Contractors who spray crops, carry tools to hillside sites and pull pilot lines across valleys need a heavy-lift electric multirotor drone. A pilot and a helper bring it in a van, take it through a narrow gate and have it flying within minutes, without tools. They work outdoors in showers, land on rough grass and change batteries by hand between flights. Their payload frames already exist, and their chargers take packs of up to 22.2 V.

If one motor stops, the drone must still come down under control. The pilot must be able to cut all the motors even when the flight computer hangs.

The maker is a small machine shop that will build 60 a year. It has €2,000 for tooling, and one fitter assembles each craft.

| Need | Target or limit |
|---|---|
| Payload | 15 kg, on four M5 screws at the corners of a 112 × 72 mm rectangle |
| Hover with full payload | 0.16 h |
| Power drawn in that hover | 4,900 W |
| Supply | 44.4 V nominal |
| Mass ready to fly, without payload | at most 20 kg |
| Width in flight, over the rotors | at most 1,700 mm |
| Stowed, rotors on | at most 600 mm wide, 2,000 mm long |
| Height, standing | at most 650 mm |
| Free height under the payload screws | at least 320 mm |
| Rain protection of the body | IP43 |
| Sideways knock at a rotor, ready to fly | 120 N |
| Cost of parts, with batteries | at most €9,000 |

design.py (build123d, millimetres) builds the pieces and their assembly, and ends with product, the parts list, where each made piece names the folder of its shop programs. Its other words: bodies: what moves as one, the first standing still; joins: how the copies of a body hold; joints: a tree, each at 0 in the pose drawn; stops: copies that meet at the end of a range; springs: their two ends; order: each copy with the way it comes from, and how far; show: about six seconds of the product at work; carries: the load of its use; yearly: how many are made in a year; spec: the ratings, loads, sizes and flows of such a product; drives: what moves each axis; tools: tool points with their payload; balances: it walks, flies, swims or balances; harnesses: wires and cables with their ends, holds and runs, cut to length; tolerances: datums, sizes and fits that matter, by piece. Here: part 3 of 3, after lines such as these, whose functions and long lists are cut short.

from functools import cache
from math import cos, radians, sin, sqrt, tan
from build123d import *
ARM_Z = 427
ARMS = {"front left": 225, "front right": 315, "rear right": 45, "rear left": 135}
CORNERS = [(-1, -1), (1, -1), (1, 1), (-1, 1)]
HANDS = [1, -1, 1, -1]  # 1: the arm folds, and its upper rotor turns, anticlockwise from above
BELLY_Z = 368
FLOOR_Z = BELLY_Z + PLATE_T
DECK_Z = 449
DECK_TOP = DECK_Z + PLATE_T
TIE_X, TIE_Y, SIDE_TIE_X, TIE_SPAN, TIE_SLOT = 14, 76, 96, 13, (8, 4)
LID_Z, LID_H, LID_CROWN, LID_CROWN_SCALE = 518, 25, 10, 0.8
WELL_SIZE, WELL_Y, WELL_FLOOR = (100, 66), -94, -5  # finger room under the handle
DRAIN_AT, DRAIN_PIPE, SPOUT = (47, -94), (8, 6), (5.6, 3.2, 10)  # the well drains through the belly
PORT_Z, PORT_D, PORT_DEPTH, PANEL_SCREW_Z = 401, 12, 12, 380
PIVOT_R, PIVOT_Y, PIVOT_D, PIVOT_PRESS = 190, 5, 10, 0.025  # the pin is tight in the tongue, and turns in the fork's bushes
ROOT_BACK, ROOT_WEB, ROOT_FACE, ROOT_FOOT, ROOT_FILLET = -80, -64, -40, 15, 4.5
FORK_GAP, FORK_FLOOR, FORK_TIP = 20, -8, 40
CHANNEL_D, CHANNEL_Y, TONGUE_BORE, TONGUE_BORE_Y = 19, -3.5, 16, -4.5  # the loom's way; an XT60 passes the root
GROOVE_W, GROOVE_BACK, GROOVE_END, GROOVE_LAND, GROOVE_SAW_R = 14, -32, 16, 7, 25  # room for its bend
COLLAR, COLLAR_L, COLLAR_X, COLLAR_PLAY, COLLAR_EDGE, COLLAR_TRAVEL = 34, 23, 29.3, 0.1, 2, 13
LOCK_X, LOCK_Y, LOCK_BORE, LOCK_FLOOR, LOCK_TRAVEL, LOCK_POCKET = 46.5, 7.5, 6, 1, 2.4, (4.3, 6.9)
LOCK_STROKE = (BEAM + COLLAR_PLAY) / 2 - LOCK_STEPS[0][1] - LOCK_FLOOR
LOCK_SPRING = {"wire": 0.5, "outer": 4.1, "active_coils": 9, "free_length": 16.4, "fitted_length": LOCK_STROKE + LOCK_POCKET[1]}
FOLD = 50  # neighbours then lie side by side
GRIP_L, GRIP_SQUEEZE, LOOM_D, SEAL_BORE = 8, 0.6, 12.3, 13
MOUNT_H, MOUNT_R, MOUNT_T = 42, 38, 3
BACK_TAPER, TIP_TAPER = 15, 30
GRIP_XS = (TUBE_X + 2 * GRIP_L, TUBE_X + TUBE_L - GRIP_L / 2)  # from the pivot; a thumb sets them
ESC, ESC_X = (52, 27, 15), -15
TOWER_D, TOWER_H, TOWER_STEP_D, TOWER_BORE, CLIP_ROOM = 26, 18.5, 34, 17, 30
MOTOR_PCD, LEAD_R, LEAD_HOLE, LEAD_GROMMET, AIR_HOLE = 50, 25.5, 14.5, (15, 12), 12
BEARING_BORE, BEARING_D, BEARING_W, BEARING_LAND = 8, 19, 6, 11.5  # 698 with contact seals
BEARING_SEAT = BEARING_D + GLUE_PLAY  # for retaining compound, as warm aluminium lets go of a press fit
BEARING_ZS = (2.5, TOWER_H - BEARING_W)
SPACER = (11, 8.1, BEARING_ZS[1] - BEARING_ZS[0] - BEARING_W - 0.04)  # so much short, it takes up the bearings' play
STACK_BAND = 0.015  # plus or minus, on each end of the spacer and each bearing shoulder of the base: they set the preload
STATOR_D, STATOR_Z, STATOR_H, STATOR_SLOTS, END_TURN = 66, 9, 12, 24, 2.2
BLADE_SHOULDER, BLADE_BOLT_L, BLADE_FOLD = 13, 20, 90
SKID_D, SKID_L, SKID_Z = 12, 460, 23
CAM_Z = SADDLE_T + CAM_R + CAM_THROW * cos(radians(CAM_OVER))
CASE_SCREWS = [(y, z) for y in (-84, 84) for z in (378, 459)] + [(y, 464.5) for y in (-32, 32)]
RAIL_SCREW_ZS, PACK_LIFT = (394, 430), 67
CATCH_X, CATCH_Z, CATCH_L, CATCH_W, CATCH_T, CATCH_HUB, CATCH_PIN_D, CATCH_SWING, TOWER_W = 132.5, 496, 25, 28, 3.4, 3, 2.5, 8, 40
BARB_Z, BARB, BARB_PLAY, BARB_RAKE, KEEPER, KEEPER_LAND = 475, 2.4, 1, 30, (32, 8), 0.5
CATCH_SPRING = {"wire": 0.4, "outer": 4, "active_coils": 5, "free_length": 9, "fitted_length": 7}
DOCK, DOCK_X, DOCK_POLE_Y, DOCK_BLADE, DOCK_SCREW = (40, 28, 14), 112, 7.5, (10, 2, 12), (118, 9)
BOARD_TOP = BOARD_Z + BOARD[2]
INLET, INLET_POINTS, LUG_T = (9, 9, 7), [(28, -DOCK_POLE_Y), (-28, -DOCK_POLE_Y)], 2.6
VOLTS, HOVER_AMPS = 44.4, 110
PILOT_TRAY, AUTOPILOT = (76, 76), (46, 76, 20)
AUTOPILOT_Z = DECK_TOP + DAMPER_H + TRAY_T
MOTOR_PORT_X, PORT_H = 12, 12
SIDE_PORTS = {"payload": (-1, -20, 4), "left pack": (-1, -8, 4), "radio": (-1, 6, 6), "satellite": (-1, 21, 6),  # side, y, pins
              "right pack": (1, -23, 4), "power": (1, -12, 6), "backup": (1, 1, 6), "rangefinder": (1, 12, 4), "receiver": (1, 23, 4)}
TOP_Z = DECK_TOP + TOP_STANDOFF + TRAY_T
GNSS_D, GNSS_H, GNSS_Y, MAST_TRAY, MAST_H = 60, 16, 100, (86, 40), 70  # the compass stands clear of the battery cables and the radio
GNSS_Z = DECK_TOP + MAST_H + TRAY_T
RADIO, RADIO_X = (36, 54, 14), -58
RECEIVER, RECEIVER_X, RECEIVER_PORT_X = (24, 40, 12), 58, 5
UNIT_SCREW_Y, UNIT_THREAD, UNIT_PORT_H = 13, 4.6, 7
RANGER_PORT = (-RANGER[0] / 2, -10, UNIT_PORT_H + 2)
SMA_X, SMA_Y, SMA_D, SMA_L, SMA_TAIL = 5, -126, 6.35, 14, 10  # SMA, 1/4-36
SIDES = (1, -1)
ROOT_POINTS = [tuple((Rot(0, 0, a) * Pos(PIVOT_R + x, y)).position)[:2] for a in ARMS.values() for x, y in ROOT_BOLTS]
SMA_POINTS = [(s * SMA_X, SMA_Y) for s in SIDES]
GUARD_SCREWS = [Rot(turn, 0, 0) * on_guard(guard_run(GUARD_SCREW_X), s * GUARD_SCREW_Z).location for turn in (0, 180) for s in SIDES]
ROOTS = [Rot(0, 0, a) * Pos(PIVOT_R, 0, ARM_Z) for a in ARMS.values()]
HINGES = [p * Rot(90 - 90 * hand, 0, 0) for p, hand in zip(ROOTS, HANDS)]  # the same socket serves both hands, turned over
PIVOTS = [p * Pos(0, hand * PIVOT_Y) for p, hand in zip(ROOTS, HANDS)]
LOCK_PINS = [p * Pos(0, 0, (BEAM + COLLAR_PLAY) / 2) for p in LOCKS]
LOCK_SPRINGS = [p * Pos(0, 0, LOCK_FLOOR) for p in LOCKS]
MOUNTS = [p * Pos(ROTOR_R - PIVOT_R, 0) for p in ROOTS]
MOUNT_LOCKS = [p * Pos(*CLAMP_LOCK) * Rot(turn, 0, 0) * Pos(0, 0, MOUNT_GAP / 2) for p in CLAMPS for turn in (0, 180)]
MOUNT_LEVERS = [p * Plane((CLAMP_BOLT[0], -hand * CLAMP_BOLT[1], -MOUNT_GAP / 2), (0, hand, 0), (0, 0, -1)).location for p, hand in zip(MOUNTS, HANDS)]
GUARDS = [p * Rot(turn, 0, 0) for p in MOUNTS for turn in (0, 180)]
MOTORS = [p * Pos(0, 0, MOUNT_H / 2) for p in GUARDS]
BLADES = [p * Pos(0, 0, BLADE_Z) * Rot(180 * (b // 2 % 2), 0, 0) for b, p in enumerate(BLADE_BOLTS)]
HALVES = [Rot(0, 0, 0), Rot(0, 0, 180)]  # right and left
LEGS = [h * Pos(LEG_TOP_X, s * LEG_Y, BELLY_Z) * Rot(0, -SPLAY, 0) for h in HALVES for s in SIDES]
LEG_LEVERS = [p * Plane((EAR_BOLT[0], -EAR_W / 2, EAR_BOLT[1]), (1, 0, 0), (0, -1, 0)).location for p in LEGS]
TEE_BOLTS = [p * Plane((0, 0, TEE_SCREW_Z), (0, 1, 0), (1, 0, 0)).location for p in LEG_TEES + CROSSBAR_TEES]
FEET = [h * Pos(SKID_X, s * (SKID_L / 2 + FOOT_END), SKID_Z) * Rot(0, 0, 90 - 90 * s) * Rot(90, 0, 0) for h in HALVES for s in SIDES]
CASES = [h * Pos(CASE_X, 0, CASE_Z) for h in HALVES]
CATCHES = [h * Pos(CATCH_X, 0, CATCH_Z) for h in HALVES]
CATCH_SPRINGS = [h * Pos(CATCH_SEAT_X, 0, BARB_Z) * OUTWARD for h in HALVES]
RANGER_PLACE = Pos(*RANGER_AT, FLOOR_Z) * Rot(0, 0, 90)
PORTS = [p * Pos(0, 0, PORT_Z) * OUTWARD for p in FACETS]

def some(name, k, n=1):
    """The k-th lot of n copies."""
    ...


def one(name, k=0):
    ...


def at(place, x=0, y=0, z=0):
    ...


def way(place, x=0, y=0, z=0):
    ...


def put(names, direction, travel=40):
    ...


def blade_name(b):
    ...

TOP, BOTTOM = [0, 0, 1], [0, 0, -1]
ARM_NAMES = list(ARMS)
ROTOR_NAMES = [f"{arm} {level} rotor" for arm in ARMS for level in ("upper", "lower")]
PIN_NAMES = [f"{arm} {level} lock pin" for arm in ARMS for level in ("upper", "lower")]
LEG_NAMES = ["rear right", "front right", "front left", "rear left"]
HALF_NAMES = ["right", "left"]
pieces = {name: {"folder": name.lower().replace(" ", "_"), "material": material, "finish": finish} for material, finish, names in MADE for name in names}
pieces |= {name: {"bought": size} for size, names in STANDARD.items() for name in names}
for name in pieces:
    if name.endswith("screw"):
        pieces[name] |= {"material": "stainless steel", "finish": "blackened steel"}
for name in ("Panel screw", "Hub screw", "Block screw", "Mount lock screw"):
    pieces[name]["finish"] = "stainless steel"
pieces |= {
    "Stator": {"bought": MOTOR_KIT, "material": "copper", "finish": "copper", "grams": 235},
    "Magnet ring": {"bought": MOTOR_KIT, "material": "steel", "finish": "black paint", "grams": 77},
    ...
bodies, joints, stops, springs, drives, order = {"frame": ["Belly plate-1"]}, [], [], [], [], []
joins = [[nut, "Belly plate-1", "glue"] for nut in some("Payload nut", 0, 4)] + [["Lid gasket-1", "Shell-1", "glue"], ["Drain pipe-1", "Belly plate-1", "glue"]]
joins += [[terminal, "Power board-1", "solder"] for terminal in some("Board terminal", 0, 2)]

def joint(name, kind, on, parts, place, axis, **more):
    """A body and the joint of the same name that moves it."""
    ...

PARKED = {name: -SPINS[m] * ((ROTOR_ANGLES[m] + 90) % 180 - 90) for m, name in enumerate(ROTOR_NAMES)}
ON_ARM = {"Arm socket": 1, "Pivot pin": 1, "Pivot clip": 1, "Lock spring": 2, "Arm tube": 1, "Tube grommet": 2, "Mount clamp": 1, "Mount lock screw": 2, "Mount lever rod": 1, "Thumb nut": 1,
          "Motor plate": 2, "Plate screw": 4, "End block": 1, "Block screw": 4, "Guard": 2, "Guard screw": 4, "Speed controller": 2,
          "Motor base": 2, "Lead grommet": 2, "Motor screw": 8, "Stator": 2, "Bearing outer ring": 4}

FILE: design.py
ON_ROTOR = {"Motor bell": 1, "Magnet ring": 1, "Motor shaft": 1, "Bearing spacer": 1, "Shaft washer": 1, "Shaft screw": 1, "Bearing inner ring": 2, "Hub yoke": 1, "Hub cap": 1,
            "Hub screw": 2, "Blade bolt": 2, "Blade washer": 4, "Blade nut": 2}
ROOT_NAMES = [one("Arm root " + "AB"[k % 2], k // 2) for k in range(4)]

for k, corner in enumerate(ARMS):
    arm, collar, pins = f"{corner} arm", f"{corner} collar", PIN_NAMES[2 * k:2 * k + 2]
    socket, tube, clamp = (one(name, k) for name in ("Arm socket", "Arm tube", "Mount clamp"))
    pressed = dict.fromkeys(pins, LOCK_TRAVEL)
    joint(arm, "hinge", "frame", [c for name, n in ON_ARM.items() for c in some(name, k, n)], PIVOTS[k], (0, 0, HANDS[k]), range=[0, FOLD],
          after=pressed | {collar: COLLAR_TRAVEL} | PARKED, holds_by=[one("Lock collar", k), ROOT_NAMES[k]])
    for i, pin in enumerate(pins, 2 * k):
        joint(pin, "slide", arm, [one("Lock pin", i)], LOCK_PINS[i], (0, 0, -1), range=[0, LOCK_STROKE])
        stops += [{"joint": pin, "at": end, "between": [one("Lock pin", i), other]} for end, other in ((0, one("Lock collar", k)), (LOCK_STROKE, socket))]
        springs.append({"copy": one("Lock spring", i), "from": [arm, at(LOCK_SPRINGS[i])], "to": [pin, at(LOCK_SPRINGS[i], z=LOCK_SPRING["fitted_length"])]})
    joint(collar, "slide", arm, [one("Lock collar", k)], ROOTS[k], (1, 0, 0), range=[-1, COLLAR_TRAVEL], after=pressed, holds_by=[one("Lock pin", 2 * k), one("Lock collar", k)])
    joint(f"{corner} mount lever", "hinge", arm, [one("Mount lever", k)], MOUNT_LEVERS[k] * Pos(0, 0, CAM_Z), (0, -1, 0), range=[0, 90],
          holds_by=[one("Mount lever", k), one("Mount lever rod", k)])
    joint(f"{LEG_NAMES[k]} leg lever", "hinge", "frame", [one("Leg lever", k)], LEG_LEVERS[k] * Pos(0, 0, CAM_Z), (0, -1, 0), range=[0, 90],
          holds_by=[one("Leg lever", k), one("Leg lever rod", k)])
    stops += [{"joint": arm, "at": end, "between": [socket, ROOT_NAMES[k]]} for end in (0, FOLD)]
    joins += [[bush, ROOT_NAMES[k], "press"] for bush in some("Hinge bush", k, 2)] + [[one("Pivot pin", k), socket, "press"]]
    joins += [[tube, socket, "glue"], [clamp, tube, "clamp"], [one("Loom grommet", k), ROOT_NAMES[k], "press"]]
    joins += [[grommet, tube, "press"] for grommet in some("Tube grommet", k, 2)]
    skid = one("Skid", k // 2)
    joins += [[one("Leg socket", k), one("Leg", k), "clamp"], [one("Leg tee", k), one("Leg", k), "glue"], [one("Leg tee", k), skid, "clamp"],
              [one("Crossbar tee", k), one("Crossbar", int(k in (1, 2))), "glue"], [one("Crossbar tee", k), skid, "clamp"], [one("Foot", k), skid, "glue"]]

for m, rotor in enumerate(ROTOR_NAMES):
    base, bell = one("Motor base", m), one("Motor bell", m)
    joint(rotor, "hinge", f"{ARM_NAMES[m // 2]} arm", [c for name, n in ON_ROTOR.items() for c in some(name, m, n)], MOTORS[m], (0, 0, HANDS[m // 2]))
    drives.append({"joint": rotor, "by": [one("Stator", m), one("Magnet ring", m)], "rated": 1.4, "peak": 2.5, "speed": 4700 * 6})
    joins += [[one("Stator", m), base, "glue"], [one("Lead grommet", m), base, "press"], [one("Magnet ring", m), bell, "press"], [one("Motor shaft", m), bell, "press"],
              [one("Speed controller", m), one("Motor plate", m), "glue"]]  # thermal adhesive
    joins += [[outer, base, "glue"] for outer in some("Bearing outer ring", m, 2)]
    for b in (2 * m, 2 * m + 1):
        joint(f"{rotor} blade {b % 2 + 1}", "hinge", rotor, [blade_name(b)], BLADES[b], (0, 0, 1), range=[-BLADE_FOLD, BLADE_FOLD], holds_by=[one("Blade washer", 2 * b), blade_name(b)])

for h, half in enumerate(HALF_NAMES):
    catch, battery, back = f"{half} catch", f"{half} battery", one("Battery back", h)
    joint(battery, "slide", "frame", [back] + [one(name, h) for name in ("Battery case", "Battery pack", "Pack pad", "Catch pin", "Catch spring")] + some("Case screw", h, len(CASE_SCREWS)),
          CASES[h], (0, 0, 1), range=[0, PACK_LIFT], after={catch: CATCH_SWING}, comes_out=True, holds_by="hand")
    joint(catch, "hinge", battery, [one("Battery catch", h)], CATCHES[h], (0, -1, 0), range=[0, CATCH_SWING])
    stops += [{"joint": battery, "at": 0, "between": [back, one("Battery rail", h)]}]
    stops += [{"joint": catch, "at": end, "between": [one("Battery catch", h), back]} for end in (0, CATCH_SWING)]
    joins.append([one("Pack pad", h), back, "glue"])
    joins.append([one("Catch pin", h), back, "press"])
    springs.append({"copy": one("Catch spring", h), "from": [catch, at(CATCH_SPRINGS[h])], "to": [battery, at(CATCH_SPRINGS[h], z=CATCH_SPRING["fitted_length"])]})

# Order of assembly: motors, propellers, arms, gear and batteries are built aside.
# A bell is heated, shrunk on its magnet ring with retaining compound, and balanced to G2.5 with epoxy putty.
for m, place in enumerate(MOTORS):
    out, back = way(place, z=1), way(place, z=-1)
    bearings = [[one("Bearing outer ring", i), one("Bearing inner ring", i)] for i in (2 * m, 2 * m + 1)]
    washers = some("Blade washer", m, 4)
    order += [
        {"group": f"bell {m + 1}", "steps": [{"put": [one("Motor bell", m)]}, put(one("Motor shaft", m), out), put(one("Magnet ring", m), back)]},
        {"group": f"motor {m + 1}", "steps": [
            {"put": [one("Motor base", m)]}, put(bearings[1], out), put(one("Stator", m), out), put(f"@bell {m + 1}", out),
            put(one("Bearing spacer", m), back), put(bearings[0], back), put(one("Shaft washer", m), back), put(one("Shaft screw", m), back),
            put(one("Motor plate", m), back), put(some("Motor screw", m, 4), back), put(one("Lead grommet", m), back), put(one("Speed controller", m), back)]},
        {"group": f"propeller {m + 1}", "steps": [
            {"put": [one("Hub yoke", m)]}, put(washers[0::2], out), put([blade_name(2 * m), blade_name(2 * m + 1)], out), put(washers[1::2], out),
            put(one("Hub cap", m), out), put(some("Blade bolt", m, 2), out), put(some("Blade nut", m, 2), back)]}]

for k, place in enumerate(MOUNTS):
    out, back = way(place, x=1), way(place, x=-1)
    order.append({"group": f"tube {k + 1}", "steps": [{"put": [one("Arm tube", k)]}, put(one("Tube grommet", 2 * k), back), put(one("Tube grommet", 2 * k + 1), out)]})
    order.append({"group": f"socket {k + 1}", "steps": [
        {"put": [one("Arm socket", k)]}, *[put(one(name, 2 * k + i), side) for i, side in enumerate((TOP, BOTTOM)) for name in ("Lock spring", "Lock pin")],
        put(one("Lock collar", k), out, 70) | {"aside": {one("Lock pin", 2 * k + i): [0, 0, -s * 5.5] for i, s in enumerate(SIDES)}}]})
    steps = [{"put": [one("Mount clamp", k)]},
             put(f"@motor {2 * k + 2}", BOTTOM), put(some("Plate screw", 2 * k + 1, 2), BOTTOM), put(one("End block", k), out), put(some("Block screw", 2 * k + 1, 2), BOTTOM),
             put(f"@motor {2 * k + 1}", TOP), put(some("Plate screw", 2 * k, 2) + some("Block screw", 2 * k, 2), TOP)]
    for g in (2 * k, 2 * k + 1):
        steps += [put(one("Guard", g), way(GUARDS[g], -cos(radians(TIP_TAPER)), sin(radians(TIP_TAPER))), 60),
                  put(some("Guard screw", g, 2), way(GUARDS[g] * GUARD_SCREWS[0], z=1))]
    steps += [put(f"@tube {k + 1}", back, 50), *[put(one("Mount lock screw", i), way(MOUNT_LOCKS[i], z=1)) for i in (2 * k, 2 * k + 1)],
              put([one("Mount lever", k), one("Mount lever rod", k)], BOTTOM, 60), put(one("Thumb nut", k), TOP), put(f"@socket {k + 1}", back)]
    order.append({"group": f"arm {k + 1}", "steps": steps})
    order.append({"group": f"root {k + 1}", "steps": [{"put": [ROOT_NAMES[k]]}, put(one("Hinge bush", 2 * k), TOP), put(one("Hinge bush", 2 * k + 1), BOTTOM)]})

for h, half in enumerate(HALVES):
    inward = way(half, x=-1)
    order.append({"group": f"back {h + 1}", "steps": [{"put": [one("Battery back", h)]}, put(one("Pack pad", h), way(half, x=1))]})
    order.append({"group": f"battery {h + 1}", "steps": [
        {"put": [one("Battery case", h)]}, put(one("Battery pack", h), inward, 100), put(f"@back {h + 1}", inward), put(some("Case screw", h, len(CASE_SCREWS)), inward),
        put(one("Catch spring", h), inward)]})
    order.append({"group": f"crossbar {h + 1}", "steps": [
        {"put": [one("Crossbar", h)]}, put(one("Crossbar tee", h), [1, 0, 0]), put(one("Crossbar tee", 3 - h), [-1, 0, 0])]})

order += [
    {"group": "board", "steps": [{"put": ["Power board-1"]}, put(some("Board terminal", 0, 2), TOP)]},
    {"group": "autopilot", "steps": [{"put": ["Autopilot tray-1"]}, put("Autopilot-1", TOP), put(some("Unit screw", 0, 4), BOTTOM)]},
    {"group": "radios", "steps": [{"put": ["Radio tray-1"]}, put(["Data radio-1", "Control receiver-1"], TOP), put(some("Unit screw", 1, 4), BOTTOM)]},
    {"group": "compass", "steps": [{"put": ["Compass tray-1"]}, put("Satellite receiver-1", TOP), put(some("Unit screw", 4, 2), BOTTOM)]},
    {"group": "deck", "steps": [{"put": ["Deck plate-1"]}, put(some("Damper", 0, 4) + some("Tray standoff", 0, 4) + some("Compass standoff", 0, 4) + some("Handle pillar", 0, 4), TOP),
                                put(some("Standoff screw", 0, 12) + some("Pillar screw", 0, 4), BOTTOM)]},
    *[{"group": f"panel {k + 1}", "steps": [{"put": [one("Corner panel", k)]}, put(fitting, way(PORTS[k], z=1)), put(one("Panel nut", k), way(PORTS[k], z=-1))]}
      for k, fitting in enumerate(["Payload socket-1", "Arming button-1", "Breather-1", "Breather-2"])],
    {"put": ["Belly plate-1"]},
    put(some("Payload nut", 0, 4) + some("Antenna socket", 0, 2) + some("Shell cleat", 0, 2) + some("Battery plug", 0, 2) + ["Rangefinder-1"], TOP),
    put(some("Antenna nut", 0, 2) + some("Floor screw", 0, 8) + some("Rangefinder screw", 0, 2), BOTTOM),
    *[put(f"@root {k + 1}", TOP) for k in range(4)], put(some("Side post", 0, 4), TOP), put(some("Belly screw", 0, len(ROOT_POINTS) + 4), BOTTOM),
    put(some("Leg socket", 0, 4), BOTTOM), put(some("Leg screw", 0, 8), TOP, 100),
    put(some("Board screw", 0, 6), BOTTOM, 70), put(some("Board spacer", 0, 6), TOP, 90), put("@board", TOP, 90), put(some("Board nut", 0, 6), TOP, 90),
    put(some("Terminal screw", 0, 2), TOP, 90)]
for k, place in enumerate(ROOTS):
    out = way(place, x=1)
    order += [{"put": [f"@panel {k + 1}"], "path": [way(place, x=20), way(place, x=20, z=-40)]}, put(one("Panel screw", k), out, 100),
              put(f"@arm {k + 1}", out, 60), put(one("Pivot pin", k), TOP, 50), put(one("Pivot clip", k), way(place, x=-1), 14), put(one("Loom grommet", k), way(place, x=-1), 20)]
order += [put("@deck", TOP), put(some("Deck screw", 0, len(ROOT_POINTS) + 4), TOP, 110), put("@autopilot", TOP, 90), put(some("Tray screw", 0, 4), TOP, 90),
          put("@radios", TOP, 60), put(some("Tray screw", 1, 4), TOP, 60), put("@compass", TOP), put(some("Tray screw", 2, 4), TOP),
          put("Drain pipe-1", TOP, 190), put("Shell-1", TOP, 190)]
for h, half in enumerate(HALVES):
    out, along = way(half, x=1), way(half, y=1)
    order += [put(one("Shell screw", h), along), {"put": [one("Battery rail", h)], "path": [[0, 0, 14], way(half, x=40)]}, put(some("Rail screw", h, 4), out)]
for k, place in enumerate(LEGS):
    order += [put([one("Leg lever", k), one("Leg lever rod", k)], way(place, y=-1)), put(one("Leg", k), way(place, z=-1)),
              put(one("Thumb nut", k + 4), way(place, y=1)), put(one("Leg tee", k), way(place, z=-1))]
order += [put(some("Skid", 0, 2), [0, -1, 0], SKID_L), put("@crossbar 1", [0, 1, 0], 140), put("@crossbar 2", [0, -1, 0], 140)]
for k, place in enumerate(TEE_BOLTS):
    order += [put(one("Tee nut", k), way(place, z=-1), 20), put(one("Tee screw", k), way(place, z=1), 30)]
order += [put(one("Foot", k), way(place, z=-1)) for k, place in enumerate(FEET)]
for h, half in enumerate(HALVES):  # once fitted, the catch stays on the battery and snaps into the rail
    order += [put(f"@battery {h + 1}", TOP, 200), {"put": [one("Battery catch", h)], "path": [way(half, x=BARB), way(half, z=CATCH_L), way(half, x=40, z=20)]},
              put(one("Catch pin", h), way(half, y=1))]
order += [put(["Lid gasket-1"] + some("Pillar seal", 0, 4), TOP), put("Lid-1", TOP), put("Handle-1", TOP), put(some("Handle screw", 0, 2) + some("Lid screw", 0, 2), TOP, 50),
          {"put": ["Socket cap-1"], "path": [way(PORTS[0], z=12), [0, 0, -40]]}]
for m, place in enumerate(MOTORS):
    order += [put(f"@propeller {m + 1}", way(place, z=1)), put(some("Hub screw", m, 2), way(place, z=1))]

# Supply rails
#   VBAT/VBUS  two 6S packs in series, 44.4 V (50.4 V full), 110 A in loaded hover, 260 A for seconds; lifting a pack off its plug isolates the craft
#   VM1 to VM8 one outlet for each motor behind a 30 A fuse, so that a short in an arm costs one rotor only; a MOSFET switches each return, RTN1 to RTN8
#   +5VA, +5VB two converters of 2 A (their plugs' limit), each with its own fuse, lead and input of the autopilot; either carries the 1.04 A of autopilot, receivers, radio and rangefinder
#   +12V       a third converter, 0.6 A, with its own fuse: the payload socket
# Each motor has three 14 AWG silicone phase leads (17 A in hover, 29 A peak) to its own 80 A sensorless controller in the mount; there are no brakes or encoders.
# Each controller has a 12 AWG silicone pair from an XT60 outlet (14 A in hover, 33 A for seconds) and a screened throttle pair, in its arm's loom.
# Its input is an optocoupler, so no motor current reaches the autopilot. Its phase pads are sealed with silicone after soldering.
# The arming button and the control receiver's kill output each turn all eight MOSFETs off, without the autopilot; the button's ring is lit while they are on.
# Each pack reports its cells and temperature to the autopilot over isolated CAN.

def gh_plug(on, pins, point, out):
    return {"on": on, "by": f"JST GH {pins}", "at": list(point), "out": list(out), "row": [out[1], -out[0], 0], "keyed": "labelled, and cut to reach one socket"}


def side_port(name):
    side, y, pins = SIDE_PORTS[name]
    return gh_plug("Autopilot-1", pins, (side * AUTOPILOT[0] / 2, y, AUTOPILOT_Z + PORT_H), (side, 0, 0))


def wire_end(on, by, place, point, out, pitch):
    return {"on": on, "by": by, "at": at(place, *point), "out": way(place, *out), "row": way(place, y=1), "pitch": pitch}


def side_tie(side):
    return {"tie": {"tie": "Deck plate-1", "at": [side * SIDE_TIE_X, 0, DECK_Z - 1.5], "along": [0, 1, 0]}}


def taped(name, on, point, along):
    return {name: {"by": "tape", "on": on, "at": [*point[:2], point[2] + 1.2], "along": along}}


def belly_tape(x, y, along, name="tape"):
    return taped(name, "Belly plate-1", [x, y, FLOOR_Z], along)


def board_plug(ref):
    return {"board": "Power board-1", "ref": ref, "keyed": "labelled, and cut to reach one socket"}


def signal_lead(name, end, nets, *route, start=None):
    """A pin-to-pin lead, as a rule from a side port of the autopilot. Its thin PTFE wire fits GH contacts."""
    colours = iter(["white", "yellow", "green", "blue"])
    wires = [[net, f"start.{pin}", f"unit.{pin}", "AWG26 PTFE " + ("red" if net[0] == "+" else "black" if net == "GND" else next(colours)), 0.52 if net[0] in "+G" else 0.01]
             for pin, net in enumerate(nets, 1) if net]
    return {"name": f"{name.capitalize()} lead", "after": "Tray screw-12", "ends": {"start": start or side_port(name), "unit": end},
            "runs": [{"via": ["start", *route, "unit"], "cover": "twisted"}], "wires": wires}


MOTOR_AMPS = HOVER_AMPS / 8
ESC_PAD_Z = -MOUNT_T - 11.5
harnesses = []
for m, place in enumerate(MOTORS):
    harnesses.append({
        "name": f"Phase leads {m + 1}", "after": one("Speed controller", m),
        "ends": {"winding": wire_end(one("Stator", m), "lead", place, (LEAD_R, 0, STATOR_Z - END_TURN), (0, 0, -1), 3.7),
                 "esc": wire_end(one("Speed controller", m), "solder", place, (ESC_X + ESC[0] / 2, 0, ESC_PAD_Z), (1, 0, 0), 4)},
        "runs": [{"via": ["winding", 30, "esc"], "cover": "sleeve"}],
        "wires": [[f"M{m + 1}{phase}", f"winding.{pin}", f"esc.{pin}", f"AWG14 silicone {colour}", 17] for pin, (phase, colour) in enumerate(zip("UVW", ("red", "orange", "black")), 1)]})

# A loom is the two controllers' own leads. They are threaded through clamp, grommets, tube and socket, each while it lies loose,
# and get their plugs on the bench. The plugs pass the root, so a finished arm goes on and comes off whole.
for k, (sx, sy) in enumerate(CORNERS):
    ends = {"pilot": gh_plug("Autopilot-1", 4, (sx * MOTOR_PORT_X, sy * AUTOPILOT[1] / 2, AUTOPILOT_Z + PORT_H), (0, sy, 0)) | {"fitted_in_place": True, "after": "Tray screw-1"}}
    channel = [at(HINGES[k], FORK_TIP, TONGUE_BORE_Y), at(HINGES[k], 0, PIVOT_Y - GROOVE_LAND - SEAL_BORE / 2), at(HINGES[k], ROOT_BACK, CHANNEL_Y)]
    slack = [[sx * x, sy * y, ARM_Z + z] for x, y, z in ((54, 46, 2), (38, 40, 6), (21, 45, 11), (14, 60, 14))]  # this loop feeds the hinge as the arm folds
    runs = [{"via": ["grip", 287, at(ROOTS[k], sum(GRIP_XS) / 2), "tube", 267, *channel, *slack, "tie"], "cover": "braid"},
            ["tie", 120, *[[sx * TIE_X, sy * y, DECK_TOP + z] for y, z in ((106, 2), (98, 20), (66, 24))], "pilot"]]
    wires, cables = [], []
    for i, level in enumerate(("upper", "lower")):
        m, outlet = 2 * k + i, f"{level} outlet"
        ends[level] = wire_end(one("Speed controller", m), "lead", MOTORS[m], (ESC_X - ESC[0] / 2, 0, ESC_PAD_Z), (-1, 0, 0), 5)
        ends[outlet] = {"board": "Power board-1", "ref": f"J{m + 1}", "keyed": "any outlet serves any motor", "fitted_in_place": True, "after": one("Pivot clip", k)}
        runs += [[level, 31, "grip"], ["tie", 56 + 4 * i, outlet]]
        wires += [[f"VM{m + 1}", f"{outlet}.2", f"{level}.2", "AWG12 silicone red", MOTOR_AMPS], [f"RTN{m + 1}", f"{outlet}.1", f"{level}.3", "AWG12 silicone black", MOTOR_AMPS]]
        cables.append({"kind": "2x0.14 screened PTFE cable", "d": 2.4, "from": "pilot", "to": level,
                       "cores": [[f"THROTTLE{m + 1}", f"{2 * i + 1}", "1", "white", 0.01], [f"OPTO{m + 1}", f"{2 * i + 2}", "4", "brown", 0.01]]})
    harnesses.append({
        "name": f"Arm loom {k + 1}", "after": f"@motor {2 * k + 1}", "ends": ends, "runs": runs, "wires": wires, "cables": cables,
        "holds": {**{name: {"by": one("Tube grommet", 2 * k + i), "at": at(ROOTS[k], GRIP_XS[i]), "along": way(ROOTS[k], x=-1)} for i, name in enumerate(("tube", "grip"))},
                  "tie": {"tie": "Deck plate-1", "at": [sx * TIE_X, sy * TIE_Y, DECK_Z - LOOM_D / 2 - 0.4], "along": [0, sy, 0], "after": "Deck screw-1"}}})


def pole(h, y):
    return {"on": one("Battery plug", h), "by": "lead", "at": [SIDES[h] * DOCK_X, y, FLOOR_Z + DOCK[2] / 2 + 1], "out": [-SIDES[h], 0, 0]}


for h, (net, colour) in enumerate((("VBAT", "red"), ("GND", "black"))):
    lug = {"on": one("Board terminal", h), "by": "ring M5", "mm2": 25, "at": [*INLET_POINTS[h], BOARD_TOP + INLET[2]], "out": [SIDES[h], 0, 0], "row": TOP}  # tube lug, 25 mm2
    harnesses.append({"name": f"Battery cable {h + 1}", "after": "Board nut-1", "ends": {"plug": pole(h, -DOCK_POLE_Y), "board": lug},
                      "runs": [["plug", 77, "board"]], "wires": [[net, "plug.1", "board.1", f"AWG4 silicone {colour}", HOVER_AMPS]]})

for i, (name, unit_x, size) in enumerate((("Control receiver-1", RECEIVER_X, RECEIVER), ("Data radio-1", RADIO_X, RADIO))):
    (x, y), s = SMA_POINTS[i], SIDES[i]
    harnesses.append({
        "name": f"Aerial lead {i + 1}", "after": "Tray screw-12",
        "ends": {"radio": {"on": name, "by": "SMA", "at": [unit_x, -size[1] / 2, TOP_Z + UNIT_PORT_H], "out": [0, -1, 0], "keyed": "labelled, and cut to reach one socket"},
                 "socket": {"on": one("Antenna socket", i), "by": "lead", "at": [x, y, FLOOR_Z + SMA_TAIL], "out": TOP}},
        "holds": taped("tape", "Deck plate-1", [s * 32, -86, DECK_TOP], [-s, -2, 0]),
        "runs": [["radio", (90, 85)[i], [s * 54, -58, DECK_TOP + 28], "tape", 115, [s * 20, -110, DECK_TOP + 2], [x, y + 5, DECK_Z - 25], "socket"]],
        "cables": [{"kind": "coax", "d": 1.8, "from": "radio", "to": "socket"}]})

for h, s in enumerate(SIDES):
    gauge = wire_end(one("Battery plug", h), "lead", HALVES[h], (DOCK_X + 4, 0, FLOOR_Z + DOCK[2]), TOP, 1.25)
    harnesses.append(signal_lead(f"{HALF_NAMES[h]} pack", gauge, ["+5V", "CANH", "CANL", "GND"],
                                 110, [s * 58, -16, 470], [s * 72, -18, 444], [s * 88, -18, 444], "tie", 80, [s * 100, 14, 430], [s * 110, 4, 405]) | {"holds": side_tie(s)})

KILL_PLUG, RECEIVER_PLUG = [gh_plug("Control receiver-1", pins, (RECEIVER_X + s * RECEIVER_PORT_X, RECEIVER[1] / 2, TOP_Z + UNIT_PORT_H), (0, 1, 0)) for s, pins in zip(SIDES, (2, 4))]
harnesses += [
    {"name": "Series link", "after": "Board nut-1", "ends": {"right": pole(0, DOCK_POLE_Y), "left": pole(1, DOCK_POLE_Y) | {"by": "solder"}},
     "holds": {"silicone": {"by": "glue", "on": "Power board-1", "at": [0, 4, BOARD_TOP + 5.2], "along": [1, 0, 0]}},
     "runs": [["right", 115, "silicone", 115, "left"]], "wires": [["MID", "right.1", "left.1", "AWG4 silicone blue", HOVER_AMPS]]},
    signal_lead("power", board_plug("J11"), ["+5VA", "+5VA", "CURRENT", "VOLTAGE", "GND", "GND"], 145, [48, -11, 471], [52, -4, 446], [34, 12, 414], [14, 34, 404]),
    signal_lead("backup", board_plug("J13"), ["+5VB", "+5VB", None, None, "GND", "GND"], 135, [50, 2, 471], [56, 8, 446], [46, 20, 414], [33, 35, 402]),
    signal_lead("radio", gh_plug("Data radio-1", 6, (RADIO_X, RADIO[1] / 2, TOP_Z + UNIT_PORT_H), (0, 1, 0)), ["+5V", "TX>RX", "RX>TX", "CTS>RTS", "RTS>CTS", "GND"],
                105, [-54, 14, 478], [-60, 44, 486], [-58, 48, 500]),
    signal_lead("receiver", RECEIVER_PLUG, ["+5V", "SBUS", "TELEMETRY", "GND"], 85, [46, 27, 478], [53, 44, 486], [53, 46, 500]),
    signal_lead("kill", board_plug("J15"), ["KILL", "GND"], 80, [64, 48, 496], [66, 52, 466], "deck", 125, [66, 12, 448], [56, -18, 382], "tape", 50, [44, -58, 396], start=KILL_PLUG)
    | {"holds": taped("deck", "Deck plate-1", [66, 34, DECK_TOP], [0, -1, 0]) | belly_tape(45, -40, [0, -1, 0])},
    signal_lead("satellite", gh_plug("Satellite receiver-1", 6, (0, GNSS_Y - GNSS_D / 2, GNSS_Z + UNIT_PORT_H), (0, -1, 0)), ["+5V", "TX>RX", "RX>TX", "SCL", "SDA", "GND"],
                115, [-42, 30, 480], [-34, 46, 498], [-8, 48, 526]),
    signal_lead("rangefinder", gh_plug("Rangefinder-1", 4, at(RANGER_PLACE, *RANGER_PORT), (0, -1, 0)), ["+5V", "SCL", "SDA", "GND"],
                145, [54, 13, 470], [66, 18, 440], [70, 28, 386], "tape", 70, "tail", 50) | {"holds": belly_tape(70, 44, [0, 1, 0]) | belly_tape(48, 108, [0, 1, 0], "tail")},
    signal_lead("button", wire_end("Arming button-1", "lead", PORTS[1], (0, 0, -PORT_DEPTH), (0, 0, -1), 2), ["STOP", "GND", "LAMPK", "LAMPA"],
                85, [34, -68, 402], [54, -60, 380], "tape", 85, [104, -60, 390], [102, -82, 402], start=board_plug("J14")) | {"holds": belly_tape(76, -54, [1, 0, 0])},
    {"name": "Payload lead", "after": "Tray screw-12",
     "ends": {"pilot": side_port("payload"), "board": board_plug("J12"), "socket": wire_end("Payload socket-1", "lead", PORTS[0], (0, 0, -PORT_DEPTH), (0, 0, -1), 2)},
     "holds": belly_tape(-76, -54, [1, 0, 0]),
     "runs": [{"via": via, "cover": "twisted"} for via in (["socket", 85, [-102, -82, 402], [-104, -60, 390], "tape"],
              ["tape", 148, [-52, -46, 396], [-54, -20, 440], [-50, -20, 471], "pilot"], ["tape", 120, [-46, -68, 392], [-10, -76, 410], "board"])],
     "wires": [["+12V", "board.1", "socket.1", "AWG26 PTFE red", 0.6], ["GND", "board.2", "socket.4", "AWG26 PTFE black", 0.6],
               ["CANH", "pilot.2", "socket.2", "AWG26 PTFE yellow", 0.01], ["CANL", "pilot.3", "socket.3", "AWG26 PTFE green", 0.01]]},
]

COLLARS, FOLDS = [f"{corner} collar" for corner in ARMS], [f"{corner} arm" for corner in ARMS]


def swing_arms(angle):
    """Unlock, swing and lock again."""
    moves = [(PIN_NAMES, LOCK_TRAVEL, 0.1), (COLLARS, COLLAR_TRAVEL, 0.2), (FOLDS, angle, 1), (COLLARS, 0, 0.2), (PIN_NAMES, 0, 0.1)]
    return [{"move": dict.fromkeys(names, to), "seconds": seconds} for names, to, seconds in moves]


def stack_faces(outer, bore, *levels):
    """The close-held ring faces of a motor's bearing stack."""
    return {"general": "ISO 2768-mK", "features": [{"at": [(outer + bore) / 4, 0, z], "place": STACK_BAND} for z in levels]}


product = {
    "name": "Hercules 20 heavy-lift coaxial quadcopter drone",
    "yearly": 60,
    "pieces": pieces,
    "bodies": bodies,
    "joins": joins,
    "joints": joints,
    "stops": stops,
    "springs": springs,
    "drives": drives,
    "tools": [{"on": "Belly plate-1", "at": [0, 0, BELLY_Z], "payload_kg": 15}],
    "balances": True,
    "carries": [{"on": some("Payload nut", 0, 4), "newtons": 150}],
    "tolerances": {"Motor base": stack_faces(BEARING_SEAT, TOWER_BORE, BEARING_ZS[1], BEARING_ZS[0] + BEARING_W), "Bearing spacer": stack_faces(*SPACER, 0)},
    "harnesses": harnesses,
    "order": order,
    "show": [
        {"move": PARKED, "seconds": 0.5},
        *swing_arms(FOLD),
        *swing_arms(0),
        {"move": dict.fromkeys(ROTOR_NAMES, 1440), "seconds": 3, "steady": True},
    ],
    # Mass: an estimate, 11.9 kg empty and 5.2 kg of packs.
    # IP: an estimate too, for the body, whose seams are 0.3 wide and whose board is varnished; motors and mounts are open and drain, with potted controllers.
    "spec": {"grams": 17100, "size": [None, None, 570], "volts": 44.4, "watts": 4900, "ip": 43, "run_hours": 0.16, "mates": [["Payload nut-1", "M5"]],
             "flows": [{"of": "water", "bar": 0, "in": [*DRAIN_AT, LID_Z + WELL_FLOOR - 1], "out": [*DRAIN_AT, BELLY_Z + 1], "bore": 3}],  # rain, from the finger well
             "loads": [{"on": "Motor base-1", "newtons": 150, "way": TOP}]},  # a rotor pair's full thrust
}
